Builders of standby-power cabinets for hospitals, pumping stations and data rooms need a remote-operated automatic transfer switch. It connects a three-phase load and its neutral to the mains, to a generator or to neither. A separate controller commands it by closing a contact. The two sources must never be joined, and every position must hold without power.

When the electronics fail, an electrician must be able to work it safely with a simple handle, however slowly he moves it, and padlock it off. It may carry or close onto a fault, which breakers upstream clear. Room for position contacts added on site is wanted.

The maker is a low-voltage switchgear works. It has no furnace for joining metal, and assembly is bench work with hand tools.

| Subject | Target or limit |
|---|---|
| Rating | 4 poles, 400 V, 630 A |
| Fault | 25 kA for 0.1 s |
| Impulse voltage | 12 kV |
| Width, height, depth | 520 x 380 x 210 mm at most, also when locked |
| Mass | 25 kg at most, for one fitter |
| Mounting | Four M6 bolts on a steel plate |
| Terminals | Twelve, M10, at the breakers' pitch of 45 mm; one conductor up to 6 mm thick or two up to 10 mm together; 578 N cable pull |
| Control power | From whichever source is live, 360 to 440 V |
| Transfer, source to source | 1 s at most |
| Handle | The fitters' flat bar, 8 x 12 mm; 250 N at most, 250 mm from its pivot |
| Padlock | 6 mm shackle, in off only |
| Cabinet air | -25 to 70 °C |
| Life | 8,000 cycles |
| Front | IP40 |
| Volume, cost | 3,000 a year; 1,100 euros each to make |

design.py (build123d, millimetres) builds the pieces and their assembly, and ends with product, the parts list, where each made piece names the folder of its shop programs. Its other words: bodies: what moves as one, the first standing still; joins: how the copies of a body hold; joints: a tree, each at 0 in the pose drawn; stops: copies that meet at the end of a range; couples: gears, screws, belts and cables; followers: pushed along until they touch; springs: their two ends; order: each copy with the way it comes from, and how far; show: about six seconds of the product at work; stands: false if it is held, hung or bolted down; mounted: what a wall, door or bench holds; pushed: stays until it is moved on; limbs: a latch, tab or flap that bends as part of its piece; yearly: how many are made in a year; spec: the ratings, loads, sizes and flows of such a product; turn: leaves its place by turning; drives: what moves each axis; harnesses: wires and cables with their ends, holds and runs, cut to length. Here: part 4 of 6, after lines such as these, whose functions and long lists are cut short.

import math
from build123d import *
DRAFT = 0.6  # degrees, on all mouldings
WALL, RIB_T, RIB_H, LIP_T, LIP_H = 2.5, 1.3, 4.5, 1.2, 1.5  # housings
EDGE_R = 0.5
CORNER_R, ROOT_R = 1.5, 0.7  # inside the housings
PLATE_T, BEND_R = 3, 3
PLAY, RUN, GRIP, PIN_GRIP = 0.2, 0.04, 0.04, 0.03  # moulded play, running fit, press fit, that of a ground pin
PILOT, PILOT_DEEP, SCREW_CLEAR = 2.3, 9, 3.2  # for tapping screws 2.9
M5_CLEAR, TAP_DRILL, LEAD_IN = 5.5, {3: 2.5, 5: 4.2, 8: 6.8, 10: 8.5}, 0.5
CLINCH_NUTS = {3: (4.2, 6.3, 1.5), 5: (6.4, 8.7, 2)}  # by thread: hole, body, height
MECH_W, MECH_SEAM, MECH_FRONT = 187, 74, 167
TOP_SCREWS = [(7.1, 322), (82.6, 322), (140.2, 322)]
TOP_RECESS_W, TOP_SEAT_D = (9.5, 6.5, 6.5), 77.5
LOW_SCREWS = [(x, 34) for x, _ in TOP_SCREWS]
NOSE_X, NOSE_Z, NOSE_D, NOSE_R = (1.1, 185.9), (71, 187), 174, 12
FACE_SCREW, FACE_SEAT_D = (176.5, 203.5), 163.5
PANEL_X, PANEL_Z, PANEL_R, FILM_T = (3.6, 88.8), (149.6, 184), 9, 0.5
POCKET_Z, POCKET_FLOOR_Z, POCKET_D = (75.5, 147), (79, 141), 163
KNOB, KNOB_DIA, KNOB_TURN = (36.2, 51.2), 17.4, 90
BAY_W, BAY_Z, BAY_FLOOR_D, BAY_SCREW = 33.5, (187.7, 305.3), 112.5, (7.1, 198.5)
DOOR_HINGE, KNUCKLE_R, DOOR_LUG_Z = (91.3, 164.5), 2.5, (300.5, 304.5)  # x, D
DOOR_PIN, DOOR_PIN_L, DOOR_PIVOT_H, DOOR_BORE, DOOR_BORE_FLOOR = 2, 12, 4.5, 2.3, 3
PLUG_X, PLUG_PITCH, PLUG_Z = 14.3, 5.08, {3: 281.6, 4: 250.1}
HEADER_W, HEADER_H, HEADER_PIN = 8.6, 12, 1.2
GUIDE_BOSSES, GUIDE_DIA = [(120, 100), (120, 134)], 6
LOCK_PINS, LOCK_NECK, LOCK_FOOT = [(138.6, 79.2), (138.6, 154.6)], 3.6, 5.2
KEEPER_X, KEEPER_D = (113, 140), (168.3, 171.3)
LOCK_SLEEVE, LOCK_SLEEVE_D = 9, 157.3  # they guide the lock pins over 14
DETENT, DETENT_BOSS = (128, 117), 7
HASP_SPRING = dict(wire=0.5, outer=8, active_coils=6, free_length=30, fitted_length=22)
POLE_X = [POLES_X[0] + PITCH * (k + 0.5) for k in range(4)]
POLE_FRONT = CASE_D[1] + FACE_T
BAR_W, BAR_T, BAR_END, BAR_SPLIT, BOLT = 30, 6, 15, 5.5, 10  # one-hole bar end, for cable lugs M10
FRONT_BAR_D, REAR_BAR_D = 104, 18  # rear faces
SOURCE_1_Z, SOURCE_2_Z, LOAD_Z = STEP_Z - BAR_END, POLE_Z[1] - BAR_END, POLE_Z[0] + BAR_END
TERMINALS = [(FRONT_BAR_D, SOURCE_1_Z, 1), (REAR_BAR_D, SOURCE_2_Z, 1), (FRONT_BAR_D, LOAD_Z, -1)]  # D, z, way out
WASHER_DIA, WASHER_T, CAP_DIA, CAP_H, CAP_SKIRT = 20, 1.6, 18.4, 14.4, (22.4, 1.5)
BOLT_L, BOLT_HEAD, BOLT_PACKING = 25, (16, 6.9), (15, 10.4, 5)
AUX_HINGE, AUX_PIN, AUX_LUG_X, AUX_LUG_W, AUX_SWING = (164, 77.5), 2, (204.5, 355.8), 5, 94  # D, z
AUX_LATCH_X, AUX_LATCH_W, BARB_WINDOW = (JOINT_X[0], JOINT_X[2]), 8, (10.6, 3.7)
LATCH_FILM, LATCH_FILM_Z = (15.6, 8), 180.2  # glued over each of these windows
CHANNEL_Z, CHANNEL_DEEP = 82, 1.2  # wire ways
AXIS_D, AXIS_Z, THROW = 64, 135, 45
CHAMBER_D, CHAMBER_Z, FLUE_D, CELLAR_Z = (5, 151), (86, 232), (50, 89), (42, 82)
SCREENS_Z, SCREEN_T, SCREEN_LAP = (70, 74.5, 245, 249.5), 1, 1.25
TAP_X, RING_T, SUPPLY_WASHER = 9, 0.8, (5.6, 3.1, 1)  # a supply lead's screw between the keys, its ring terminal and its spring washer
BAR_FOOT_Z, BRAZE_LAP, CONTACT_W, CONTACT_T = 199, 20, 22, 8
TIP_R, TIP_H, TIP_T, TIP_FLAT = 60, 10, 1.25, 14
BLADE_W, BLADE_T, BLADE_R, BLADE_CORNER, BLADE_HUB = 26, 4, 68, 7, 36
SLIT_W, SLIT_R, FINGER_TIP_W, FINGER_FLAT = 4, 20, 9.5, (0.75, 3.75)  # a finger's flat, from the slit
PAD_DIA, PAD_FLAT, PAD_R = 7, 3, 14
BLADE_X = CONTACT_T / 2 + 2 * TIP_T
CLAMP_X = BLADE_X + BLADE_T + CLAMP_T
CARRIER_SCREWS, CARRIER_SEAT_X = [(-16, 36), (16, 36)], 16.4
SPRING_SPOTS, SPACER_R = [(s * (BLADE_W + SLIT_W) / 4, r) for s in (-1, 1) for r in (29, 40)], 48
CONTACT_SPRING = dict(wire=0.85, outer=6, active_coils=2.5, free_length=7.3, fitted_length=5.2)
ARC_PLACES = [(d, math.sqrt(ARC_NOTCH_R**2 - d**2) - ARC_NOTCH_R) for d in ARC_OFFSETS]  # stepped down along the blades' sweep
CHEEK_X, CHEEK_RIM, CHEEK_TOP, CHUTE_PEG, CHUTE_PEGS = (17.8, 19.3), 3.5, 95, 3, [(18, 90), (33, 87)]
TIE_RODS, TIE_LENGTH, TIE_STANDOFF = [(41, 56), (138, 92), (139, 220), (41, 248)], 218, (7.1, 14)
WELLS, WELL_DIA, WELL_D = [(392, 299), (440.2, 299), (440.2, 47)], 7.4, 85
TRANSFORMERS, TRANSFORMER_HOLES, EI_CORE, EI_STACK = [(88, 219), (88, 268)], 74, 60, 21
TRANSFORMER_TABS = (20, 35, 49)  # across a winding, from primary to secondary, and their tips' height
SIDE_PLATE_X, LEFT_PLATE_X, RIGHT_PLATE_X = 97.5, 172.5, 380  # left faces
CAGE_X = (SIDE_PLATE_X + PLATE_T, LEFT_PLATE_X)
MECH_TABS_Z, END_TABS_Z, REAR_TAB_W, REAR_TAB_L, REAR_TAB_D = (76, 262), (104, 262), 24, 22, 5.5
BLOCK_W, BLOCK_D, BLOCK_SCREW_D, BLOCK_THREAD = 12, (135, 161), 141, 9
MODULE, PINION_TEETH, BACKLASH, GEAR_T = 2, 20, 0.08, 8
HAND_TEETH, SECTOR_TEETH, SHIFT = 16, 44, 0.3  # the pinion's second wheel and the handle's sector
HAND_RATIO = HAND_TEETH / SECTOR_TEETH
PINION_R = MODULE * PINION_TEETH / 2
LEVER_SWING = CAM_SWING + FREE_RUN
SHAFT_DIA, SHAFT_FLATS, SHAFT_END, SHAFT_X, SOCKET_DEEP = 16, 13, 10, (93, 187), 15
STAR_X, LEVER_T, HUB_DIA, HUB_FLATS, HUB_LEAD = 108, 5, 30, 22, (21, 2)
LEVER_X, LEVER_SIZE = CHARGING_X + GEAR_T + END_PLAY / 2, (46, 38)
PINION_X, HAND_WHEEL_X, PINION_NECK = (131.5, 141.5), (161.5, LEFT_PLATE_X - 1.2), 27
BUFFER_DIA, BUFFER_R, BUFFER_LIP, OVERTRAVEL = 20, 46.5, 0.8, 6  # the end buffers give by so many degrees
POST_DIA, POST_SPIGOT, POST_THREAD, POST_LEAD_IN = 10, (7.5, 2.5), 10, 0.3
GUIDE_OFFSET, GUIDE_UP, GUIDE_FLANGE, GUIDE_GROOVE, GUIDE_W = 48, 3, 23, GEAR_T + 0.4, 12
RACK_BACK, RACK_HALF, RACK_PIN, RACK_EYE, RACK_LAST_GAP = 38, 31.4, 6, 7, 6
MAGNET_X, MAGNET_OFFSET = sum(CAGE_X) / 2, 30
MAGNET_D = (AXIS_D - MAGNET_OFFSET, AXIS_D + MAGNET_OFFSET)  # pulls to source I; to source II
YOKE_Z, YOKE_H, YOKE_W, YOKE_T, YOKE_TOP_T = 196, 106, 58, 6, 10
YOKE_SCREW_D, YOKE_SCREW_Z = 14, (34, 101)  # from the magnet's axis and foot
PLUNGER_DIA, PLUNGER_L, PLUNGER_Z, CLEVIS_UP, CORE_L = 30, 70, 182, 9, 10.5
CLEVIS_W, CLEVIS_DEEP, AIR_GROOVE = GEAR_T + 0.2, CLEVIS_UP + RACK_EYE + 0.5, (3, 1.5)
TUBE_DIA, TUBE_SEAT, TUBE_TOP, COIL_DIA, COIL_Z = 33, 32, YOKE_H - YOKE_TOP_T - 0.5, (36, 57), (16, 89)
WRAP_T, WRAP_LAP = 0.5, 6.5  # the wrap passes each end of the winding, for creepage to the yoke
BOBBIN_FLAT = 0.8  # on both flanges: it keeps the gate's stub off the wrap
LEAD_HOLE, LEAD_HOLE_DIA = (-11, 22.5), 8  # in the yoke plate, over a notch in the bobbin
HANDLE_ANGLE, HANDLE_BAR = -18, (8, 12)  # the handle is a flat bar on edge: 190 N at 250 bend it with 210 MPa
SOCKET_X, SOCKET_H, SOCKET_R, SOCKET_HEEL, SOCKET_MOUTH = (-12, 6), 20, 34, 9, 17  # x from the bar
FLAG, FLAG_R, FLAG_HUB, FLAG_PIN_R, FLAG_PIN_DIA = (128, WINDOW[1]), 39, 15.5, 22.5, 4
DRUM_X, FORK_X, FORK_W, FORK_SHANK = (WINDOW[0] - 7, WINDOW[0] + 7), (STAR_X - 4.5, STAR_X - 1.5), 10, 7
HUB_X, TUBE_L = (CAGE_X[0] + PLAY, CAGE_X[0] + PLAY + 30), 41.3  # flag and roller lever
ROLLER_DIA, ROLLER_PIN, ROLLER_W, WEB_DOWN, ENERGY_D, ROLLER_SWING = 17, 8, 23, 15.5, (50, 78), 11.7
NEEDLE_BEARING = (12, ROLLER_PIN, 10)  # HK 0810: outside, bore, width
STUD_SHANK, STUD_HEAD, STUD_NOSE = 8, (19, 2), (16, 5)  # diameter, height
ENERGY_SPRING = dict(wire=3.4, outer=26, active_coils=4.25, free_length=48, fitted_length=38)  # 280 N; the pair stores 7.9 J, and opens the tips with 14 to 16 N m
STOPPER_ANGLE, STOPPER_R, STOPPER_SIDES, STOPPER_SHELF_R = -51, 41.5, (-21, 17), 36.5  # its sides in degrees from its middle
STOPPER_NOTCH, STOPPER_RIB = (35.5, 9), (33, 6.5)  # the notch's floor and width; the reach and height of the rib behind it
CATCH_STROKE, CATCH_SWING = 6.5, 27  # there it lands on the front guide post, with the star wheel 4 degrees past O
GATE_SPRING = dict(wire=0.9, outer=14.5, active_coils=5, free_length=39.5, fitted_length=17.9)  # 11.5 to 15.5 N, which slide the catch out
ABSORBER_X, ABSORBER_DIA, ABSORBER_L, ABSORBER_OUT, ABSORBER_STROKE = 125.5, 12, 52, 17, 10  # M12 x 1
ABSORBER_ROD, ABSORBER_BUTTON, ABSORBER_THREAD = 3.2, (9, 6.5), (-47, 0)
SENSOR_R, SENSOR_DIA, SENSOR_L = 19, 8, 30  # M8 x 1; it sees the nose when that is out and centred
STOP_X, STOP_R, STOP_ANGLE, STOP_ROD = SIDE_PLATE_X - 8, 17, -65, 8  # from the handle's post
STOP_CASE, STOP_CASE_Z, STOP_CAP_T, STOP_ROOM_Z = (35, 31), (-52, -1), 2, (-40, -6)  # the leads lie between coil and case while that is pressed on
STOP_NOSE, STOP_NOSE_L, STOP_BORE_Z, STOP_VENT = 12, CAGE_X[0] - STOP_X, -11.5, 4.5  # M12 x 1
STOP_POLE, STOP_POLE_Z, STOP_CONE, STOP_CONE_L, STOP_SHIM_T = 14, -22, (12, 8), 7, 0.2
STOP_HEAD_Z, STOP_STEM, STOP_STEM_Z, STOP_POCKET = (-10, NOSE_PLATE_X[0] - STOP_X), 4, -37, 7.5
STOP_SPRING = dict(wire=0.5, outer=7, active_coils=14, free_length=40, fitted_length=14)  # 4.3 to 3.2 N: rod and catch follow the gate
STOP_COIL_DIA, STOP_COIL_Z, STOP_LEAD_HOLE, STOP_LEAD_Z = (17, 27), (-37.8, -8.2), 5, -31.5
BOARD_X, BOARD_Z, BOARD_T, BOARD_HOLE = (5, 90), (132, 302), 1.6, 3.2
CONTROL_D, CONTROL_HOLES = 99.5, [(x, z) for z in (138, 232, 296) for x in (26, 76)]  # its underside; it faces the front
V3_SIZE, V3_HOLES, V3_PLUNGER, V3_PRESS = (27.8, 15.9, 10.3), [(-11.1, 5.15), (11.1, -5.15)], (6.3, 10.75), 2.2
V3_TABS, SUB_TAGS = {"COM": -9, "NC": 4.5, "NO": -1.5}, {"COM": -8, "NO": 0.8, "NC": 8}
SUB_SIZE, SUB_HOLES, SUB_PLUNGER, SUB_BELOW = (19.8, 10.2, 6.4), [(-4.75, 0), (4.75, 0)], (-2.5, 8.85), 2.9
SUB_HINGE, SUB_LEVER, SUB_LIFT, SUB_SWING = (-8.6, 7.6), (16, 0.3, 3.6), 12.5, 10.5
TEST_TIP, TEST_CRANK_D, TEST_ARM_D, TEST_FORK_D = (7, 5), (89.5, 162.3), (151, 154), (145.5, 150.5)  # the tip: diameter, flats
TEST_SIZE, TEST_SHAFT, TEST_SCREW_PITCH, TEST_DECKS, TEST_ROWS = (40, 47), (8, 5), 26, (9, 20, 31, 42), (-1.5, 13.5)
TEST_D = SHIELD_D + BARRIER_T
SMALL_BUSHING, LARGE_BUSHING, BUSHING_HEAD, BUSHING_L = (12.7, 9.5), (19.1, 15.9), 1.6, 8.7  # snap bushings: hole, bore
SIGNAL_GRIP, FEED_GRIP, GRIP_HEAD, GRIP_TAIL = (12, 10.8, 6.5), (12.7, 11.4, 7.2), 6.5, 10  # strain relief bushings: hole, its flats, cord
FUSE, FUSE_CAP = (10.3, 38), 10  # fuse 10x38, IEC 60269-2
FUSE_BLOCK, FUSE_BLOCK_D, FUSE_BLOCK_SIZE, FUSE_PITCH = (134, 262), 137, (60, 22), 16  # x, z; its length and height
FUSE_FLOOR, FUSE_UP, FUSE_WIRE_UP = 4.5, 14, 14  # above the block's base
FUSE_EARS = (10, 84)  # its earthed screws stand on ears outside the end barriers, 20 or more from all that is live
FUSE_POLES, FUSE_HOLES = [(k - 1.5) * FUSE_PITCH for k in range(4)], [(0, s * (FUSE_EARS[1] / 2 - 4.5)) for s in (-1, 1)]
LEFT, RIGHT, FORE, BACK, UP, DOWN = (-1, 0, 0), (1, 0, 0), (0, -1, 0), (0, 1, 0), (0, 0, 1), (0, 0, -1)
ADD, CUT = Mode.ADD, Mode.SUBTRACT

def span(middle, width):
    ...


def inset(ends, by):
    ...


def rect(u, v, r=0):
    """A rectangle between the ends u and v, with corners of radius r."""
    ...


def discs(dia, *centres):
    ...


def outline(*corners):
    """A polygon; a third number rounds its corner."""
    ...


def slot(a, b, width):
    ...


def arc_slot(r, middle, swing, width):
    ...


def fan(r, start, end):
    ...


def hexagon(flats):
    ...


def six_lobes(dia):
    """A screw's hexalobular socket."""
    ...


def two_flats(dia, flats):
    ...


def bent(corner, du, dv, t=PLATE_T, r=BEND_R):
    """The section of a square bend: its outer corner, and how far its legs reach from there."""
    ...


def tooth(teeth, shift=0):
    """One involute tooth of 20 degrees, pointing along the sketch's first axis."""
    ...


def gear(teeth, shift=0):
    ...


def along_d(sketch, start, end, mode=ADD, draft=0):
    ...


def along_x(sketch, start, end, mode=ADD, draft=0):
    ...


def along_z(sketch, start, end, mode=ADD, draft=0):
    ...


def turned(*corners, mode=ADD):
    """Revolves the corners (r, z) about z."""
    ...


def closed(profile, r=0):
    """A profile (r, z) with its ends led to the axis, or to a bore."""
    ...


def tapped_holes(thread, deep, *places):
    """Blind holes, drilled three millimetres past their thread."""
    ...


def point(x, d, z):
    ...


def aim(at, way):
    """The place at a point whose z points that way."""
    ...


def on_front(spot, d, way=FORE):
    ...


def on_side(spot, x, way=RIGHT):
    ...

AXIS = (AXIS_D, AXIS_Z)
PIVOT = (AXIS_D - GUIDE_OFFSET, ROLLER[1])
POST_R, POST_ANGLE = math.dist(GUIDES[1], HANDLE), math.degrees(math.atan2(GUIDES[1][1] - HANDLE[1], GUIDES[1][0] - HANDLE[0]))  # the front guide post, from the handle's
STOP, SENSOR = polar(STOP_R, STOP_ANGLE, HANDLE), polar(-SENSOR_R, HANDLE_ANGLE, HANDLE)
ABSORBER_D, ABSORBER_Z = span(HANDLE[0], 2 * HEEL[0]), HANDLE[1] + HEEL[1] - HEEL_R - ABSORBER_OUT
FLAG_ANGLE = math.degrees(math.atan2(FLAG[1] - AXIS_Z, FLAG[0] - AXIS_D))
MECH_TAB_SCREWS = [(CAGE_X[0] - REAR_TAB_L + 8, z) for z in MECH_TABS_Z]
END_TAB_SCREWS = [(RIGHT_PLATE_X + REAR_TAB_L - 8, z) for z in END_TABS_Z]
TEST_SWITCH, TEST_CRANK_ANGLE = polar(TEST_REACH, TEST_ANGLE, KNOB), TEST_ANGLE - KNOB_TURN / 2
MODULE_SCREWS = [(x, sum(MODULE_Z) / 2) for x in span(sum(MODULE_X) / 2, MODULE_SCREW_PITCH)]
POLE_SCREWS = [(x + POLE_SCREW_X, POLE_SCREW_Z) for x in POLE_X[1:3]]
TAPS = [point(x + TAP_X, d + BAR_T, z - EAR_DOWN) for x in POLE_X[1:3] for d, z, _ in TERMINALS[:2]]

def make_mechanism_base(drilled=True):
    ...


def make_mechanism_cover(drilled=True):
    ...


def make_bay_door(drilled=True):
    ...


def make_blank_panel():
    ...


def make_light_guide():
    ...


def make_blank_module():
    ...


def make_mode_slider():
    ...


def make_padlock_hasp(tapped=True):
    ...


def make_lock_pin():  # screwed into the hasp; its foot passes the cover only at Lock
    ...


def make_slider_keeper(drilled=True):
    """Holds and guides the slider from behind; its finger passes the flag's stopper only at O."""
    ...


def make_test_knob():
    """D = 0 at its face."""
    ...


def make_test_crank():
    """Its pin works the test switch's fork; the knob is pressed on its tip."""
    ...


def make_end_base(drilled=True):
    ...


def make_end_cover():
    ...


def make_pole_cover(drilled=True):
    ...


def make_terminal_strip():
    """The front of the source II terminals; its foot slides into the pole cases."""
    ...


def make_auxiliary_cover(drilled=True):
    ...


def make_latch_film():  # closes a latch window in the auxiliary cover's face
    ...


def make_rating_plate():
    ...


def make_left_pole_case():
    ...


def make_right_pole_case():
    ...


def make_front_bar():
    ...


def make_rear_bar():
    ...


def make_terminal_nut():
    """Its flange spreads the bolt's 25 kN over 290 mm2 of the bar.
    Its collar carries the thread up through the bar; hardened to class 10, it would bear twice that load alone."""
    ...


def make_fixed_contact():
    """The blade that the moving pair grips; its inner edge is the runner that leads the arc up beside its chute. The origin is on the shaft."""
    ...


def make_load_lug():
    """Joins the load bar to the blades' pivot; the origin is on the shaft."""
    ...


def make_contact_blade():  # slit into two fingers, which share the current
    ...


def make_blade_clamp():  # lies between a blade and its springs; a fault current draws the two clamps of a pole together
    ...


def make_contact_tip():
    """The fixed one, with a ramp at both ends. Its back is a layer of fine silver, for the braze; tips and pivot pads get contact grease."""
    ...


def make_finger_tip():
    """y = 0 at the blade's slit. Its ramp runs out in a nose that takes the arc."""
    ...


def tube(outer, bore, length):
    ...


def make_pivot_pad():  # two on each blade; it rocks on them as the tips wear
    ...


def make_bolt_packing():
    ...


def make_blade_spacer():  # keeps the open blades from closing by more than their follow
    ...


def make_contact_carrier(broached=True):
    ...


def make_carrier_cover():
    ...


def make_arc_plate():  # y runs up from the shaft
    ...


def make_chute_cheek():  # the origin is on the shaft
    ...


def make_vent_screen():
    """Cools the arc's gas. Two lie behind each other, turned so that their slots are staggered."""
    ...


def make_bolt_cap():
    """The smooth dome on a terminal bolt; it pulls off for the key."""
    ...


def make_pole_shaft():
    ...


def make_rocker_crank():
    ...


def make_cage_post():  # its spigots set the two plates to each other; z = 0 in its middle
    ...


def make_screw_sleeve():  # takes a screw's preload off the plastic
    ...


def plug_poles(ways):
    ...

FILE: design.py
def make_pinion():  # one wheel for the racks and one for the handle's sector; x = 0 at the end that carries the drive lever
    start, neck, hand, end = (x - LEVER_X for x in (*PINION_X, *HAND_WHEEL_X))
    with BuildPart() as pinion:
        along_x(gear(PINION_TEETH), start, neck)
        along_x(discs(PINION_NECK), neck, hand)
        along_x(Rot(0, 0, HANDLE_ANGLE) * gear(HAND_TEETH, SHIFT), hand, end)
        along_x(discs(HUB_DIA), HUB_LEAD[1], start)
        with Locations(on_side((0, 0), 0)):
            Cone(HUB_LEAD[0] / 2, HUB_DIA / 2, HUB_LEAD[1], align=(Align.CENTER, Align.CENTER, Align.MIN))
        along_x(discs(HUB_DIA + 1) - Rot(0, 0, 30) * hexagon(HUB_FLATS + GRIP), 0, LEVER_T, CUT)
        along_x(discs(SHAFT_DIA), 0, end, CUT)
    return pinion.part


def make_rack():  # drawn in front of the shaft, on which its origin lies
    tip, root, pitch, slope = PINION_R - MODULE, PINION_R + 1.25 * MODULE, math.pi * MODULE, math.tan(math.radians(20))
    eye = PLUNGER_Z + CLEVIS_UP - AXIS_Z

    def gap(z):
        wide, narrow = (pitch / 4 + BACKLASH / 2 + (PINION_R - d) * slope for d in (tip - 1, root))
        return outline((tip - 1, z - wide), (root, z - narrow), (root, z + narrow), (tip - 1, z + wide))

    with BuildPart() as rack:
        along_x(rect((tip, RACK_BACK), (-RACK_HALF, eye + RACK_EYE)), *span(0, GEAR_T))
        along_x([*[gap(k * pitch) for k in range(-5, RACK_LAST_GAP + 1)], discs(RACK_PIN + PLAY, (MAGNET_OFFSET, eye))], *span(0, GEAR_T), CUT)
    return rack.part

def make_guide_roller():
    r, groove = GUIDE_OFFSET - RACK_BACK - RUN, GUIDE_GROOVE / 2
    half = [(GUIDE_FLANGE / 2, GUIDE_W / 2), (GUIDE_FLANGE / 2, groove), (r, groove)]
    with BuildPart() as roller:
        turned(*closed(half + [(r, -z) for r, z in half[::-1]], POST_DIA / 2))
    return roller.part


def make_handle_sector(hobbed=True):
    """Ten teeth of a wheel; the front guide post passes through its slot, whose ends back the end buffers up."""
    mesh, step = 180 + HANDLE_ANGLE, 360 / SECTOR_TEETH
    one, swing = tooth(SECTOR_TEETH, -SHIFT), (LEVER_SWING + OVERTRAVEL) * HAND_RATIO - math.degrees(PLAY / POST_R)
    with BuildPart() as sector:
        along_x(discs(66) + fan(MODULE * (SECTOR_TEETH / 2 - SHIFT + (-1.25 if hobbed else 1)), mesh - 5 * step, mesh + 5 * step), 0, GEAR_T)
        if hobbed:
            along_x([Rot(0, 0, mesh + (k - 4.5) * step) * one for k in range(10)], 0, GEAR_T)
        along_x([discs(POST_DIA), arc_slot(POST_R, POST_ANGLE, swing, POST_DIA + 2 * PLAY)], 0, GEAR_T, CUT)
    return sector.part


def make_handle_socket():  # the sector closes its groove, into which the handle goes as far as the pivot post
    thick, high = (size + PLAY for size in HANDLE_BAR)
    with BuildPart() as socket:
        along_d(rect(SOCKET_X, span(0, SOCKET_H)) - rect((-thick / 2, SOCKET_X[1]), span(0, high)), -SOCKET_HEEL, SOCKET_R)
        along_x(discs(POST_DIA), *SOCKET_X, CUT)
        along_d(discs(SOCKET_MOUTH), SOCKET_R, SOCKET_R - (SOCKET_MOUTH - HANDLE_BAR[0]) / 2, CUT, 45)
    return socket.part


def make_roller_lever():  # a channel; the origin is on its pivot
    half, end = (HUB_X[1] - HUB_X[0]) / 2, ENERGY_D[1] - PIVOT[0] + ENERGY_SPRING["outer"] / 2 + 1
    with BuildPart() as lever:
        along_d([bent((s * half, -WEB_DOWN), -s * half, WEB_DOWN + 8, r=2.5) for s in (-1, 1)], -9, end)
        along_x(outline((GUIDE_OFFSET + 10, 8), (end, 8), (end, -2)), -half, half, CUT)
        along_x([discs(POST_DIA), discs(ROLLER_PIN - PIN_GRIP, (GUIDE_OFFSET, 0))], -half, half, CUT)
        along_z(discs(STUD_SHANK, *[(0, PIVOT[0] - d) for d in ENERGY_D]), -WEB_DOWN, PLATE_T - WEB_DOWN, CUT)
    return lever.part


def make_detent_roller():
    return tube(ROLLER_DIA, NEEDLE_BEARING[0] - PIN_GRIP / 2, ROLLER_W)


def spring_stud_profile():
    shank_r = STUD_SHANK / 2 + GRIP
    return [(shank_r - 0.3, -PLATE_T), (shank_r, LEAD_IN - PLATE_T), (shank_r, 0), (STUD_HEAD[0] / 2, 0), *[(dia / 2, z) for dia, z in (STUD_HEAD, STUD_NOSE)]]


def make_spring_stud():
    with BuildPart() as stud:
        turned(*closed(spring_stud_profile()))
    return stud.part


def coil_spring(wire, outer, fitted_length, **_):
    return tube(outer, outer - 2 * wire, fitted_length)


def make_energy_spring():
    return coil_spring(**ENERGY_SPRING)


def make_contact_spring():
    return coil_spring(**CONTACT_SPRING)


def make_stop_spring():
    return coil_spring(**STOP_SPRING)


def make_gate_spring():
    return coil_spring(**GATE_SPRING)


def make_hasp_spring():
    return coil_spring(**HASP_SPRING)


def make_position_flag():
    """The origin is on its pivot. The drum shows in the window; the notch in the stopper below it lets the keeper's finger pass at O."""
    reach = math.dist(FLAG, AXIS) - FLAG_PIN_R
    fork = rect((0, reach), span(0, FORK_SHANK)) + rect((reach - 7, reach + 13), span(0, FORK_W), 1.4) - slot((reach - 1, 0), (reach + 20, 0), FLAG_PIN_DIA + 3 * PLAY)
    (floor, wide), (rib_r, rib_h) = STOPPER_NOTCH, STOPPER_RIB
    stopper = fan(STOPPER_SHELF_R, STOPPER_ANGLE - 25, 0) + fan(STOPPER_R, *[STOPPER_ANGLE + side for side in STOPPER_SIDES])
    notch = Rot(0, 0, STOPPER_ANGLE) * rect((floor, 2 * STOPPER_R), span(0, wide), ROOT_R)
    with BuildPart() as flag:
        for end in HUB_X:
            along_x(discs(FLAG_HUB), DRUM_X[0], end, draft=DRAFT)
        along_x(Rot(0, 0, 180 + FLAG_ANGLE) * fork, *FORK_X)
        along_x(Rot(0, 0, STOPPER_ANGLE) * rect((0, rib_r), span(0, WALL)), DRUM_X[0], DRUM_X[0] - rib_h, draft=DRAFT)
        along_x(fan(FLAG_R, -26, 26) + stopper - notch, DRUM_X[0], DRUM_X[0] + WALL)
        along_x(fan(FLAG_R, -26, 26) - discs(2 * FLAG_R - 4), DRUM_X[0] + WALL, DRUM_X[1], draft=DRAFT)
        for end in HUB_X:
            along_x(discs(POST_DIA + 0.45), end, sum(HUB_X) / 2, CUT, DRAFT)
    return flag.part


def make_magnet_yoke():  # the origin of a magnet's pieces is on its axis, at the yoke's foot
    half = (CAGE_X[1] - CAGE_X[0]) / 2
    with BuildPart() as yoke:
        along_d([bent((s * half, 0), -s * half, YOKE_H, YOKE_T, YOKE_T) for s in (-1, 1)], *span(0, YOKE_W))
        along_z(discs(TUBE_SEAT), 0, YOKE_T, CUT)
        along_x([discs(dia, (-YOKE_SCREW_D, z), (YOKE_SCREW_D, z)) for dia, z in zip((5, M5_CLEAR), YOKE_SCREW_Z)], -half, half, CUT)
    return yoke.part


def make_yoke_plate():  # z = 0 at its top
    half = (CAGE_X[1] - CAGE_X[0]) / 2 - YOKE_T
    holes = [(s * YOKE_SCREW_D, -YOKE_TOP_T / 2) for s in (-1, 1)]
    with BuildPart() as plate:
        along_z(rect((-half, half), span(0, YOKE_W)), -YOKE_TOP_T, 0)
        CounterSinkHole(4.25, 9, YOKE_TOP_T, 90)
        tapped_holes(5, POST_THREAD, *[on_side(spot, way[0] * half, way) for way in (LEFT, RIGHT) for spot in holes])
        with Locations(*[(LEAD_HOLE[0], s * LEAD_HOLE[1]) for s in (-1, 1)]):
            CounterSinkHole(LEAD_HOLE_DIA / 2, LEAD_HOLE_DIA / 2 + 1, YOKE_TOP_T, 90)
    return plate.part


def make_magnet_core():  # z = 0 at its top
    with BuildPart() as core:
        along_z(discs(PLUNGER_DIA - 0.1), 0, -CORE_L)
        chamfer(core.edges().filter_by(GeomType.CIRCLE), LEAD_IN)
        along_z(discs(8), 0, -CORE_L, CUT)
    return core.part


def make_magnet_plunger():  # z = 0 at its forked foot
    with BuildPart() as plunger:
        along_z(discs(PLUNGER_DIA - PLAY), 0, PLUNGER_L)
        chamfer(plunger.edges().filter_by(GeomType.CIRCLE), LEAD_IN)
        along_z(rect(span(0, CLEVIS_W), span(0, PLUNGER_DIA)), 0, CLEVIS_DEEP, CUT)
        along_z(rect(span(0, AIR_GROOVE[0]), span(PLUNGER_DIA / 2, 2 * AIR_GROOVE[1])), 0, PLUNGER_L, CUT)  # lets the air out
        along_x(discs(RACK_PIN, (0, CLEVIS_UP)), *span(0, PLUNGER_DIA), CUT)
    return plunger.part


def make_guide_tube():  # held between the yoke's floor and the yoke plate
    with BuildPart() as guide:
        along_z(discs(TUBE_SEAT - RUN), 0, YOKE_T)
        along_z(discs(TUBE_DIA), YOKE_T, TUBE_TOP)
        along_z(discs(PLUNGER_DIA), 0, YOKE_H, CUT)
    return guide.part


def spool(coil_dia, coil_z, flange_dia, bore, ends):
    """A bobbin that is parted along its axis: its flanges thin out from there, and its bore widens to both ends."""
    middle, out = sum(ends) / 2, flange_dia / 2 + WRAP_T
    with BuildPart() as bobbin:
        along_x([outline((0, z - 1), (out, z - 0.7), (out, z + 0.7), (0, z + 1), (-out, z + 0.7), (-out, z - 0.7)) for z in inset(coil_z, -1)], -out, out)
        along_z(discs(flange_dia), *ends, Mode.INTERSECT)
        along_z(discs(coil_dia[0]), *ends)
        for end in ends:
            along_z(discs(bore), middle, end, CUT, -DRAFT)
    return bobbin.part


def make_coil_bobbin():
    flange_dia = COIL_DIA[1]
    with BuildPart() as bobbin:
        add(spool(COIL_DIA, COIL_Z, flange_dia, TUBE_DIA + PLAY / 2, (YOKE_T, YOKE_H - YOKE_TOP_T)))
        for side in (-1, 1):
            along_d(rect(span(LEAD_HOLE[0], LEAD_HOLE_DIA), span(COIL_Z[1], 8)), side * flange_dia / 2, side * (LEAD_HOLE[1] - 3.5), CUT, DRAFT)
            along_d(rect(span(-flange_dia / 2, 2 * BOBBIN_FLAT), inset(COIL_Z, -WRAP_LAP)), 0, side * flange_dia / 2, CUT, -DRAFT)
    return bobbin.part


def make_coil_winding():
    return tube(COIL_DIA[1], COIL_DIA[0], COIL_Z[1] - COIL_Z[0])


def make_coil_wrap():  # impregnated glass cloth over the winding and both flanges, against the earthed yoke
    return tube(COIL_DIA[1] + 2 * WRAP_T, COIL_DIA[1], COIL_Z[1] - COIL_Z[0] + 2 * WRAP_LAP)


def stop_core_profiles():
    """Outside from the pole's rim to the nose's tip, and the bores from either end."""
    pole, seat, collar, nose, rod = (dia / 2 for dia in (STOP_POLE, STOP_CASE[1] + 2 * GRIP, STOP_CASE[0], STOP_NOSE, STOP_ROD))
    face, root = STOP_ROOM_Z[1], STOP_POLE_Z + STOP_CONE_L
    return ([(pole, STOP_POLE_Z), (pole, face), (seat - 0.3, face), (seat, face + LEAD_IN), (seat, STOP_CASE_Z[1]), (collar, STOP_CASE_Z[1]), (collar, 0),
             (nose, 0), (nose, STOP_NOSE_L - LEAD_IN), (nose - LEAD_IN, STOP_NOSE_L)],
            [(rod + LEAD_IN, STOP_NOSE_L), (rod, STOP_NOSE_L - LEAD_IN), (rod, STOP_BORE_Z)],
            [(STOP_CONE[0] / 2, STOP_POLE_Z), (STOP_CONE[1] / 2, root)])


def make_stop_core():  # the fixed pole, which guides the rod
    outside, guide, pole = stop_core_profiles()
    with BuildPart() as core:
        turned(*outside, *guide, (STOP_VENT / 2, STOP_BORE_Z - 0.6), (STOP_VENT / 2, pole[-1][1]), *pole[::-1])
    return core.part


def stop_armature_profile():
    """From the tip of its cone. Its tail stays in the cap over the whole stroke."""
    (tail, shoulder), r = inset((STOP_CASE_Z[0], STOP_POLE_Z - CATCH_STROKE), STOP_SHIM_T), (STOP_POLE - PLAY) / 2
    return [(STOP_CONE[1] / 2 - PLAY / 2, shoulder + STOP_CONE_L - PLAY), (STOP_CONE[0] / 2 - PLAY, shoulder), (r, shoulder), (r, tail)]


def make_stop_armature():
    with BuildPart() as armature:
        turned(*closed(stop_armature_profile(), STOP_STEM / 2))
        along_z(discs(STOP_POCKET), STOP_CASE_Z[0], STOP_CASE_Z[0] + STOP_SPRING["fitted_length"], CUT)
    return armature.part


def make_stop_shim():  # brass, so that the armature sticks at neither end
    return tube(STOP_POLE - 2 * PLAY, STOP_CONE[0] - 1.5 * PLAY, STOP_SHIM_T)


def stop_rod_profile(stock=0):
    """From the end of its stem."""
    (back, tip), stem, head = STOP_HEAD_Z, (STOP_STEM + PIN_GRIP) / 2, (STOP_ROD - RUN) / 2
    return [(stem - LEAD_IN, STOP_STEM_Z), (stem + stock, STOP_STEM_Z + LEAD_IN + stock), (stem + stock, back), (head + stock, back),
            (head + stock, tip - LEAD_IN - stock), (head - LEAD_IN, tip)]


def make_stop_rod():
    with BuildPart() as rod:
        turned(*closed(stop_rod_profile()))
    return rod.part


def make_stop_case():  # carries the flux back round the coil
    with BuildPart() as case:
        along_z(discs(STOP_CASE[0]) - discs(STOP_CASE[1]), *STOP_CASE_Z)
        along_d(discs(STOP_LEAD_HOLE, (0, STOP_LEAD_Z)), 0, STOP_CASE[0], CUT)
    return case.part


def stop_cap_profile():
    seat, collar, face, shoulder = STOP_CASE[1] / 2 + GRIP, STOP_CASE[0] / 2, STOP_ROOM_Z[0], STOP_CASE_Z[0]
    return [(seat - 0.3, face), (seat, face - LEAD_IN), (seat, shoulder), (collar, shoulder), (collar, shoulder - STOP_CAP_T)]


def make_stop_cap():  # leads the flux into the armature, which rests on its floor
    with BuildPart() as cap:
        turned(*closed(stop_cap_profile(), STOP_VENT / 2))
        along_z(discs(STOP_POLE), STOP_CASE_Z[0], STOP_ROOM_Z[0], CUT)
    return cap.part


def make_stop_bobbin():
    return spool(STOP_COIL_DIA, STOP_COIL_Z, STOP_COIL_DIA[1], STOP_POLE + PLAY, STOP_ROOM_Z)


def make_stop_winding():
    return tube(STOP_COIL_DIA[1], STOP_COIL_DIA[0], STOP_COIL_Z[1] - STOP_COIL_Z[0])


# ---------------------------------------------------------------- bought parts

def button_screw(length):  # ISO 7380 M5
    with BuildPart() as screw:
        turned((0, -length), (2.5, -length), (2.5, 0), (4.75, 0), (4.75, 0.4), (3.7, 2.1, 3), (1.9, 2.75), (0, 2.75))
        along_z(hexagon(3), 0.8, 3, CUT)
    return screw.part


def pan_screw(dia, length, head, high, pointed=False):
    tip = [(0.1 * dia, -length), (dia / 2, 0.8 * dia - length)] if pointed else [(dia / 2, -length)]
    cross = [Rot(0, 0, angle) * rect(span(0, 0.55 * head), span(0, 0.13 * head)) for angle in (0, 90)]
    with BuildPart() as screw:
        turned((0, -length), *tip, (dia / 2, 0), (head / 2, 0), (head / 2, high, high / 2), (0, high))
        along_z(six_lobes(head / 2) if pointed else cross, 0.4 * high, high, CUT)
    return screw.part


def sunk_screw(dia, length, key):  # ISO 10642
    with BuildPart() as screw:
        turned((0, -length), (dia / 2, -length), (dia / 2, -0.62 * dia), (1.12 * dia, 0), (0, 0))
        along_z(hexagon(key), -0.45 * dia, 0, CUT)
    return screw.part


def cap_screw(dia, length, head, key):  # ISO 4762
    with BuildPart() as screw:
        turned((0, -length), (dia / 2, -length), (dia / 2, 0), (head / 2, 0), (head / 2, 0.9 * dia), (head / 2 - 0.09 * dia, dia), (0, dia))
        along_z(hexagon(key), 0.45 * dia, dia, CUT)
    return screw.part


def make_terminal_bolt():  # ISO 14580
    r, high = BOLT_HEAD[0] / 2, BOLT_HEAD[1]
    with BuildPart() as bolt:
        turned((0, -BOLT_L), (BOLT / 2, -BOLT_L), (BOLT / 2, 0), (r, 0), (r, high, 1), (0, high))
        along_z(six_lobes(9), high - 3.8, high, CUT)
    return bolt.part


def make_tie_rod():  # M5
    with BuildPart() as rod:
        along_z(discs(5), 0, -TIE_LENGTH)
    return rod.part


def nut(dia, flats, high):
    with BuildPart() as part:
        along_z(hexagon(flats) - discs(dia), 0, high)
    return part.part


def dowel(dia, length):
    with BuildPart() as pin:
        along_z(discs(dia), 0, length)
        chamfer(pin.edges().filter_by(GeomType.CIRCLE), dia / 10)
    return pin.part


def spring_pin(dia, length):  # ISO 8752, as fitted
    with BuildPart() as pin:
        add(dowel(dia, length))
        along_z([discs(0.6 * dia), rect((0, dia), span(0, 0.5))], 0, length, CUT)
    return pin.part


def clinch_nut(thread):  # its body seats on z = 0
    hole, body, high = CLINCH_NUTS[thread]
    with BuildPart() as part:
        turned(*closed([(hole / 2, -0.9), (hole / 2, 0), (body / 2, 0), (body / 2, high)], thread / 2))
    return part.part


def flanged_bush(bore, length):  # the flange seats on z = 0
    r = bore / 2
    with BuildPart() as bush:
        turned((r, 1 - length), (r + 0.8, 1 - length), (r + 1, 1.6 - length), (r + 1, 0), (r + 4, 0), (r + 4, 1), (r, 1, 0.9))
    return bush.part


def e_clip(groove, outside, thick):  # DIN 6799, open toward y
    with BuildPart() as clip:
        along_z(discs(outside) - discs(groove) - rect(span(0, 0.84 * groove), (0, outside)), 0, thick)
    return clip.part


def snap_bushing(hole, bore, panel):  # its head seats on z = 0; two fingers catch behind the panel
    r, catch = hole / 2, -panel - PLAY / 2
    with BuildPart() as bushing:
        turned((r - 1, catch), (r + 0.5, catch), (r, catch - 3), (r - 1, catch - 3))
        along_z(rect(span(0, 2 * hole), span(0, 4)), 0, -BUSHING_L, Mode.INTERSECT)
        turned((bore / 2, BUSHING_HEAD, 0.8), (r + 1, BUSHING_HEAD, 0.8), (r + 1, 0), (r, 0), (r, -BUSHING_L, 0.5), (bore / 2, -BUSHING_L, 0.5))
        along_z([rect(span(0, 2 * hole), span(y, 0.8)) for y in span(0, 4.8)], 0, 1.5 - BUSHING_L, CUT)
        along_z(rect(span(0, 2 * hole), span(0, 5)), 0, -0.8, CUT)
    return bushing.part


def cord_grip(hole, flats, cord):  # two halves, hinged at the head, which seats on z = 0
    r, catch = (hole - PLAY) / 2, -PLATE_T - PLAY / 2
    with BuildPart() as bushing:
        turned(*closed([(r, 0), (r, catch), (r + 0.6, catch), (r - 0.8, -GRIP_TAIL)]))
        along_z(rect(span(0, flats - PLAY), span(0, 2 * hole)), 0, -GRIP_TAIL, Mode.INTERSECT)
        along_z(two_flats(hole + 3, flats + 2.4), 0, GRIP_HEAD)
        fillet(bushing.edges().group_by(Axis.Z)[-1], 0.8)
        along_z([discs(cord), rect(span(0, 0.3), (0, hole))], -GRIP_TAIL, GRIP_HEAD, CUT)
        along_z(rect(span(0, 0.3), (0, -hole)), -GRIP_TAIL, 0, CUT)
    return bushing.part


def make_microswitch_body():
    length, high, thick = V3_SIZE
    with BuildPart() as body:
        along_z(rect(span(0, length), span(0, high), 1) - discs(3.1, *V3_HOLES), 0, thick)
        along_d(discs(3.4, (V3_PLUNGER[0], thick / 2)), -high / 2, 6 - high / 2, CUT)
        along_z([rect(span(V3_TABS["COM"], 0.5), (-high / 2, -high / 2 - 8)),  # tabs 4.8
                 *[rect((length / 2, length / 2 + 8), span(V3_TABS[tab], 0.5)) for tab in ("NC", "NO")]], *span(thick / 2, 4.8))
    return body.part


def make_microswitch_plunger():
    x, tip = V3_PLUNGER
    with BuildPart() as plunger:
        along_d(discs(3.2, (x, V3_SIZE[2] / 2)), -tip, 6 - tip)
        fillet(plunger.edges().group_by(Axis.Y)[-1], 1)
    return plunger.part


def make_mode_switch():
    length, high, thick = SUB_SIZE
    top = high - SUB_BELOW
    with BuildPart() as body:
        along_z(rect(span(0, length), (-SUB_BELOW, top), 0.4) - discs(2.35, *SUB_HOLES), 0, thick)
        along_d(rect(span(SUB_PLUNGER[0], 2.9), span(thick / 2, 2.1)), -top, 2.8 - top, CUT)
        along_z(discs(1.3, SUB_HINGE), *span(thick / 2, SUB_LEVER[2] + PLAY), CUT)
        along_z([rect(span(x, 0.5), (-SUB_BELOW, -SUB_BELOW - 6.4)) for x in SUB_TAGS.values()], *span(thick / 2, 3.2))
    return body.part


def make_mode_switch_lever():  # with the plunger that follows it; the origin is on its hinge
    (length, thick, wide), (x, tip) = SUB_LEVER, (a - b for a, b in zip(SUB_PLUNGER, SUB_HINGE))
    with BuildPart() as lever:
        along_z(discs(1.2) + Rot(0, 0, SUB_LIFT) * rect((0, length), span(0, thick)), *span(0, wide))
        along_d(discs(2, (x, 0)), -tip, 2.5 - tip)
    return lever.part


def make_detent_body():
    with BuildPart() as body:
        turned((0, -12), (2.5, -12), (2.5, 0), (1.46, 0), (1.46, -0.18), (1.55, -0.18), (1.55, -7.4), (0, -7.4))
        along_z(rect(span(0, 6), span(0, 0.8)), -12, -11.1, CUT)
    return body.part


def make_detent_ball():
    with BuildPart() as ball:
        with Locations((0, 0, -0.6)):
            Sphere(1.5)
    return ball.part


def make_shock_absorber():  # z = 0 at its top
    with BuildPart() as body:
        along_z(discs(ABSORBER_DIA), *ABSORBER_THREAD)
        along_z(two_flats(ABSORBER_DIA - 2, 8), ABSORBER_THREAD[0], -ABSORBER_L)
        along_z(discs(ABSORBER_ROD + RUN), 0, -3 * ABSORBER_STROKE, CUT)
    return body.part


def make_absorber_rod():
    dia, high = ABSORBER_BUTTON
    with BuildPart() as rod:
        along_z(discs(ABSORBER_ROD), -2 * ABSORBER_STROKE, ABSORBER_OUT - high)
        along_z(discs(dia), ABSORBER_OUT - high, ABSORBER_OUT)
        fillet(rod.edges().group_by(Axis.Z)[-1], EDGE_R)
    return rod.part


def make_catch_sensor():  # z = 0 at its face
    with BuildPart() as sensor:
        along_z(discs(SENSOR_DIA), 0, 4 - SENSOR_L)
        along_z(discs(SENSOR_DIA - 1.5), 4 - SENSOR_L, -SENSOR_L)
    return sensor.part


def make_test_switch():  # four decks, each with an inlet and an outlet tab 6.3; z = 0 at its back
    side, long = TEST_SIZE
    with BuildPart() as body:
        along_z(rect(span(0, side), span(0, side), 3) - discs(3.1, *[(0, y) for y in span(0, TEST_SCREW_PITCH)]), 0, long)
        along_z(discs(TEST_SHAFT[0] + RUN), long, WALL, CUT)
        for z in TEST_DECKS:
            along_z([rect((-side / 2 - 8, -side / 2), span(y, 6.3)) for y in TEST_ROWS], *span(z, 0.8))
    return body.part


def make_test_switch_shaft():
    dia, square = TEST_SHAFT
    with BuildPart() as shaft:
        along_z(discs(dia), WALL, TEST_FORK_D[0] - TEST_D)
        along_z(rect(span(0, square), span(0, square)), *[d - TEST_D for d in TEST_FORK_D])
    return shaft.part


def make_transformer_core():
    leg = EI_CORE / 6
    with BuildPart() as core:
        along_d(rect(span(0, EI_CORE), (1, 1 + 5 * leg)) - [rect(span(x, leg), (1 + leg, 1 + 4 * leg)) for x in span(0, 3 * leg)], *span(0, EI_STACK))
    return core.part


def make_transformer_clamp():
    top, wide = 1 + EI_CORE * 5 / 6, span(0, EI_STACK + 2)
    with BuildPart() as clamp:
        along_z(rect(span(0, TRANSFORMER_HOLES + 10), wide, 3) - discs(3.5, *[(x, 0) for x in span(0, TRANSFORMER_HOLES)]), 0, 1)
        along_d(rect(span(0, EI_CORE + 2), (0, top + 1), 1) - rect(span(0, EI_CORE - 6), (1, top - 3)), *wide)
        along_d(rect(span(0, EI_CORE), (1, top)), *span(0, EI_STACK), CUT)
    return clamp.part


def make_transformer_coil():  # primary and secondary, in two chambers
    (pitch, apart, high), leg = TRANSFORMER_TABS, EI_CORE / 6
    low, top = 1 + leg, 1 + 4 * leg
    with BuildPart() as coil:
        along_z(rect(span(0, 4 * leg - 3), span(0, EI_STACK + 2 * leg - 1), 7), low, top)
        for z in (low, (low + top - 1) / 2, top - 1):
            along_z(rect(span(0, 4 * leg - 1), span(0, EI_STACK + 2 * leg + 3), 2), z, z + 1)
        along_z(rect(span(0, 2 * leg), span(0, EI_STACK)), low, top, CUT)
        along_z([rect(span(x, 4.8), span(y, 0.5)) for x in span(0, pitch) for y in span(0, apart)], top, high)
    return coil.part


def make_fuse_block():  # four poles between barriers, with a clip and a screw terminal at each end; its base seats on z = 0
    (length, high), wide, dia = FUSE_BLOCK_SIZE, 4 * FUSE_PITCH + 2, FUSE[0]
    clip = discs(dia + 1.2) + rect(span(0, 4), (FUSE_FLOOR - FUSE_UP, 0)) - discs(dia) - rect(span(0, dia - 1.2), (0, dia))
    with BuildPart() as block:
        along_z(rect(span(0, length), span(0, wide), 1), 0, high)
        along_z([rect(span(0, FUSE[1] + 1.5), span(y, FUSE_PITCH - 2)) for y in FUSE_POLES], FUSE_FLOOR, high, CUT)
        along_z(rect(*[span(0, size) for size in FUSE_EARS], 3), 0, FUSE_FLOOR)
        along_z(discs(SCREW_CLEAR, *FUSE_HOLES), 0, FUSE_FLOOR, CUT)
        for x in span(0, FUSE[1] - FUSE_CAP):
            along_x([Pos(y, FUSE_UP) * clip for y in FUSE_POLES], *span(x, FUSE_CAP - 2))
        for side in (-1, 1):
            along_x([rect(span(y, 5), span(FUSE_WIRE_UP, 5)) for y in FUSE_POLES], side * length / 2, side * (length / 2 - 9), CUT)  # wire mouths
            along_z(discs(5, *[(side * (length / 2 - 5), y) for y in FUSE_POLES]), high, high - 4, CUT)  # clamp screws
    return block.part


def make_control_fuse():
    r, end = FUSE[0] / 2, FUSE[1] / 2
    half = [(r, end), (r, end - FUSE_CAP), (r - 0.3, end - FUSE_CAP)]
    with BuildPart() as fuse:
        turned(*closed(half + [(r, -z) for r, z in half[::-1]]))
    return fuse.part


def header(ways):
    with BuildPart() as part:
        along_d(rect(span(0, HEADER_W), span(0, (ways + 2) * PLUG_PITCH)), 0, HEADER_H)
        along_d(rect(span(0, 6.6), span(0, ways * PLUG_PITCH)), HEADER_H, HEADER_H - 8, CUT)
        along_d(discs(HEADER_PIN, *[(0, z) for z in plug_poles(ways)]), 0, HEADER_H, CUT)
    return part.part


def header_pin():
    with BuildPart() as pin:
        along_d(discs(HEADER_PIN), -3.5, HEADER_H - 1)
    return pin.part


def plug(ways):
    poles = plug_poles(ways)
    screws = [(0, z) for z in span(0, (ways + 1) * PLUG_PITCH + 0.6)]
    with BuildPart() as part:
        along_d(rect((-10.4, 4.3), span(0, ways * PLUG_PITCH + 1.4)), 0, 17)
        along_d(rect(span(0, 5.5), span(0, (ways + 2) * PLUG_PITCH + 0.4), 1.2), 0, 8)
        along_d(rect(span(0, 6.6 + GRIP), span(0, ways * PLUG_PITCH)), 0, -8)
        along_d(discs(HEADER_PIN, *[(0, z) for z in poles]), 0, -8, CUT)  # contacts
        along_d([rect((-3.6, 1.5), span(z, 3.7)) for z in poles], 17, 10, CUT)  # wire mouths
        along_x(discs(3.6, *[(12.5, z) for z in poles]), -10.4, -8, CUT)  # clamp screws
        along_d(discs(4, *screws), 8, 7, CUT)  # flange screws
        along_d([rect(span(0, 0.7), span(z, 3.2)) for _, z in screws], 7, 6.3, CUT)
    return part.part


if __name__ == "__main__":
    def on_axis(x):
        return Pos(point(x, *AXIS))

    poles, sides = [on_axis(x) for x in POLE_X], (Rot(0, 0, 0), Rot(0, 0, 180))
    terminals = [on_front((x, z), d) for x in POLE_X for d, z, _ in TERMINALS]
    magnets = [Pos(point(MAGNET_X, d, YOKE_Z)) for d in MAGNET_D]
    hub_x, outside_x, board_face = sum(HUB_X) / 2, RIGHT_PLATE_X + PLATE_T, CONTROL_D + BOARD_T
    absorbers = [Pos(point(ABSORBER_X, d, ABSORBER_Z)) for d in ABSORBER_D]
    off_stop = on_side(STOP, STOP_X) * Rot(0, 0, 180)

    left_case, right_case, front_bar, rear_bar = make_left_pole_case(), make_right_pole_case(), make_front_bar(), make_rear_bar()
    contact, lug, blade, tip, pad = make_fixed_contact(), make_load_lug(), make_contact_blade(), make_contact_tip(), make_pivot_pad()
    finger_tip, clamp, packing = make_finger_tip(), make_blade_clamp(), make_bolt_packing()
    carrier, carrier_cover, blade_spacer, contact_spring = make_contact_carrier(), make_carrier_cover(), make_blade_spacer(), make_contact_spring()

    arc_plate, cheek, screen, bolt, cap = make_arc_plate(), make_chute_cheek(), make_vent_screen(), make_terminal_bolt(), make_bolt_cap()
    post, rack, stud = make_cage_post(), make_rack(), make_spring_stud()
    switch, button = make_microswitch_body(), make_microswitch_plunger()
    tapping, m3x6, m5x10, m5x16 = pan_screw(2.9, 9.5, 5.5, 2.4, True), pan_screw(3, 6, 5.6, 2.4), button_screw(10), button_screw(16)
    terminal_nut, terminal_washer, m5_washer = make_terminal_nut(), tube(WASHER_DIA, 10.2, WASHER_T), tube(10, 5.3, 1)
    small_bushing, fuse_block = snap_bushing(*SMALL_BUSHING, PLATE_T), on_front(FUSE_BLOCK, FUSE_BLOCK_D)

    assembly = Compound(children=[
        # housings and what is worked from the front
        make_mechanism_base(),  # Mechanism base-1
        make_mechanism_cover(),  # Mechanism cover-1
        make_end_base(),  # End base-1
        make_end_cover(),  # End cover-1
        make_pole_cover(),  # Pole cover-1
        make_terminal_strip(),  # Terminal strip-1
        make_bay_door(),  # Bay door-1
        make_auxiliary_cover(),  # Auxiliary cover-1
        Pos(0, -NOSE_D) * make_rating_plate(),  # Rating plate-1
        *[Pos(point(x, NOSE_D, LATCH_FILM_Z)) * make_latch_film() for x in AUX_LATCH_X],  # Latch film
        Pos(0, FILM_T - NOSE_D) * make_blank_panel(),  # Blank panel-1
        make_light_guide(),  # Light guide-1
        make_blank_module(),  # Blank module-1
        make_mode_slider(),  # Mode slider-1
        make_slider_keeper(),  # Slider keeper-1
        make_padlock_hasp(),  # Padlock hasp-1
        *[on_front(spot, LOCK_SLEEVE_D) * make_lock_pin() for spot in LOCK_PINS],  # Lock pin
        *[on_front(spot, LOCK_SLEEVE_D, BACK) * make_hasp_spring() for spot in LOCK_PINS],  # Hasp spring
        on_front(DETENT, KEEPER_D[1]) * make_detent_body(),  # Detent body-1
        on_front(DETENT, KEEPER_D[1]) * make_detent_ball(),  # Detent ball-1
        Pos(point(KNOB[0], MECH_FRONT, KNOB[1])) * make_test_knob(),  # Test knob-1
        Pos(point(KNOB[0], 0, KNOB[1])) * Rot(0, -TEST_CRANK_ANGLE, 0) * make_test_crank(),  # Test crank-1
        Pos(point(*DOOR_HINGE, DOOR_LUG_Z[0] - 5)) * dowel(DOOR_PIN, DOOR_PIN_L),  # Door pin-1
        aim(point(*DOOR_HINGE, BAY_Z[0] + DOOR_PIVOT_H), DOWN) * dowel(DOOR_PIN, DOOR_PIN_L),  # Door pivot-1
        *[on_side(AUX_HINGE, x - way[0] * AUX_LUG_W / 2, way) * dowel(AUX_PIN, 10) for x, way in zip(AUX_LUG_X, (LEFT, RIGHT))],  # Cover pin
        *[on_front(spot, TOP_SEAT_D) * tapping for spot in TOP_SCREWS],  # Housing screw
        *[on_front(spot, MECH_SEAM + WALL) * tapping for spot in LOW_SCREWS],  # Housing screw
        on_front(BAY_SCREW, BAY_FLOOR_D) * tapping,  # Housing screw-7
        *[on_front(spot, WELL_D + WALL) * tapping for spot in WELLS],  # End cover screw
        *[on_front(spot, POLE_FRONT - CHANNEL_DEEP) * tapping for spot in POLE_SCREWS],  # Pole cover screw
        *[on_front(spot, KEEPER_D[0] - WALL, BACK) * tapping for spot in GUIDE_BOSSES],  # Keeper screw
        *[on_front(spot, POCKET_D - WALL, BACK) * tapping for spot in MODULE_SCREWS],  # Module screw
        *[on_front(spot, REAR_TAB_D - WALL, BACK) * m5x10 for spot in MECH_TAB_SCREWS + END_TAB_SCREWS],  # Base screw
        *[on_front(spot, REAR_TAB_D, BACK) * make_screw_sleeve() for spot in MECH_TAB_SCREWS + END_TAB_SCREWS],  # Screw sleeve
        on_front(FACE_SCREW, BLOCK_D[1]) * make_screw_sleeve(),  # Screw sleeve-5
        on_front(FACE_SCREW, FACE_SEAT_D) * m5x10,  # Face screw-1
        # poles
        *[Pos(x, 0) * left_case for x in POLE_X],  # Left pole case
        *[Pos(x, 0) * right_case for x in POLE_X],  # Right pole case
        *[Pos(point(x, FRONT_BAR_D, SOURCE_1_Z)) * front_bar for x in POLE_X],  # Front bar
        *[Pos(point(x, FRONT_BAR_D, LOAD_Z)) * Rot(0, 180, 0) * front_bar for x in POLE_X],  # Front bar
        *[Pos(point(x, REAR_BAR_D, SOURCE_2_Z)) * rear_bar for x in POLE_X],  # Rear bar
        *[pole * side * contact for pole in poles for side in sides],  # Fixed contact
        *[pole * lug for pole in poles],  # Load lug
        *[pole * side * Pos(-BLADE_X - BLADE_T, 0) * blade for pole in poles for side in sides],  # Contact blade
        *[pole * side * Pos(-CLAMP_X, 0) * clamp for pole in poles for side in sides],  # Blade clamp
        *[pole * side * Pos(-BLADE_X, 0, TIP_R) * Rot(a, 0, 0) * Pos(0, SLIT_W / 2) * finger_tip for pole in poles for side in sides for a in (0, 180)],  # Finger tip
        *[pole * Rot(a, 0, 0) * side * Pos(CONTACT_T / 2, 0, TIP_R) * tip for pole in poles for a in (THROW, -THROW) for side in sides],  # Contact tip
        *[pole * side * on_side((d, 0), -BLADE_X) * pad for pole in poles for side in sides for d in (-PAD_R, PAD_R)],  # Pivot pad
        *[pole * aim((0, 0, SPACER_R), RIGHT) * blade_spacer for pole in poles],  # Blade spacer
        *[pole * side * on_side(spot, -CLAMP_X, LEFT) * contact_spring for pole in poles for side in sides for spot in SPRING_SPOTS],  # Contact spring
        *[pole * carrier for pole in poles],  # Contact carrier
        *[pole * carrier_cover for pole in poles],  # Carrier cover
        *[pole * on_side(spot, CARRIER_SEAT_X) * tapping for pole in poles for spot in CARRIER_SCREWS],  # Carrier screw
        *[pole * side * Pos(point(0, *place)) * Rot(90, 0, 0) * arc_plate for pole in poles for side in sides for place in ARC_PLACES],  # Arc plate
        *[pole * side * Pos(x, 0) * cheek for pole in poles for side in sides for x in (-CHEEK_X[1], CHEEK_X[0])],  # Chute cheek
        *[Pos(point(x, sum(FLUE_D) / 2, z)) * sides[k % 2] * screen for x in POLE_X for k, z in enumerate(SCREENS_Z)],  # Vent screen
        *[place * terminal_nut for place in terminals],  # Terminal nut
        *[place * Pos(0, 0, BAR_T) * terminal_washer for place in terminals],  # Terminal washer
        *[place * Pos(0, 0, BAR_T + WASHER_T) * packing for place in terminals],  # Bolt packing
        *[place * Pos(0, 0, BAR_T + WASHER_T + BOLT_PACKING[2]) * bolt for place in terminals],  # Terminal bolt
        *[place * Pos(0, 0, BAR_T + WASHER_T) * cap for place in terminals],  # Bolt cap
        *[aim(tap, FORE) * Pos(0, 0, RING_T) * tube(*SUPPLY_WASHER) for tap in TAPS],  # Supply washer
        *[aim(tap, FORE) * Pos(0, 0, RING_T + SUPPLY_WASHER[2]) * m3x6 for tap in TAPS],  # Supply screw
        on_axis(0) * make_pole_shaft(),  # Pole shaft-1
        on_axis(0) * make_rocker_crank(),  # Rocker crank-1
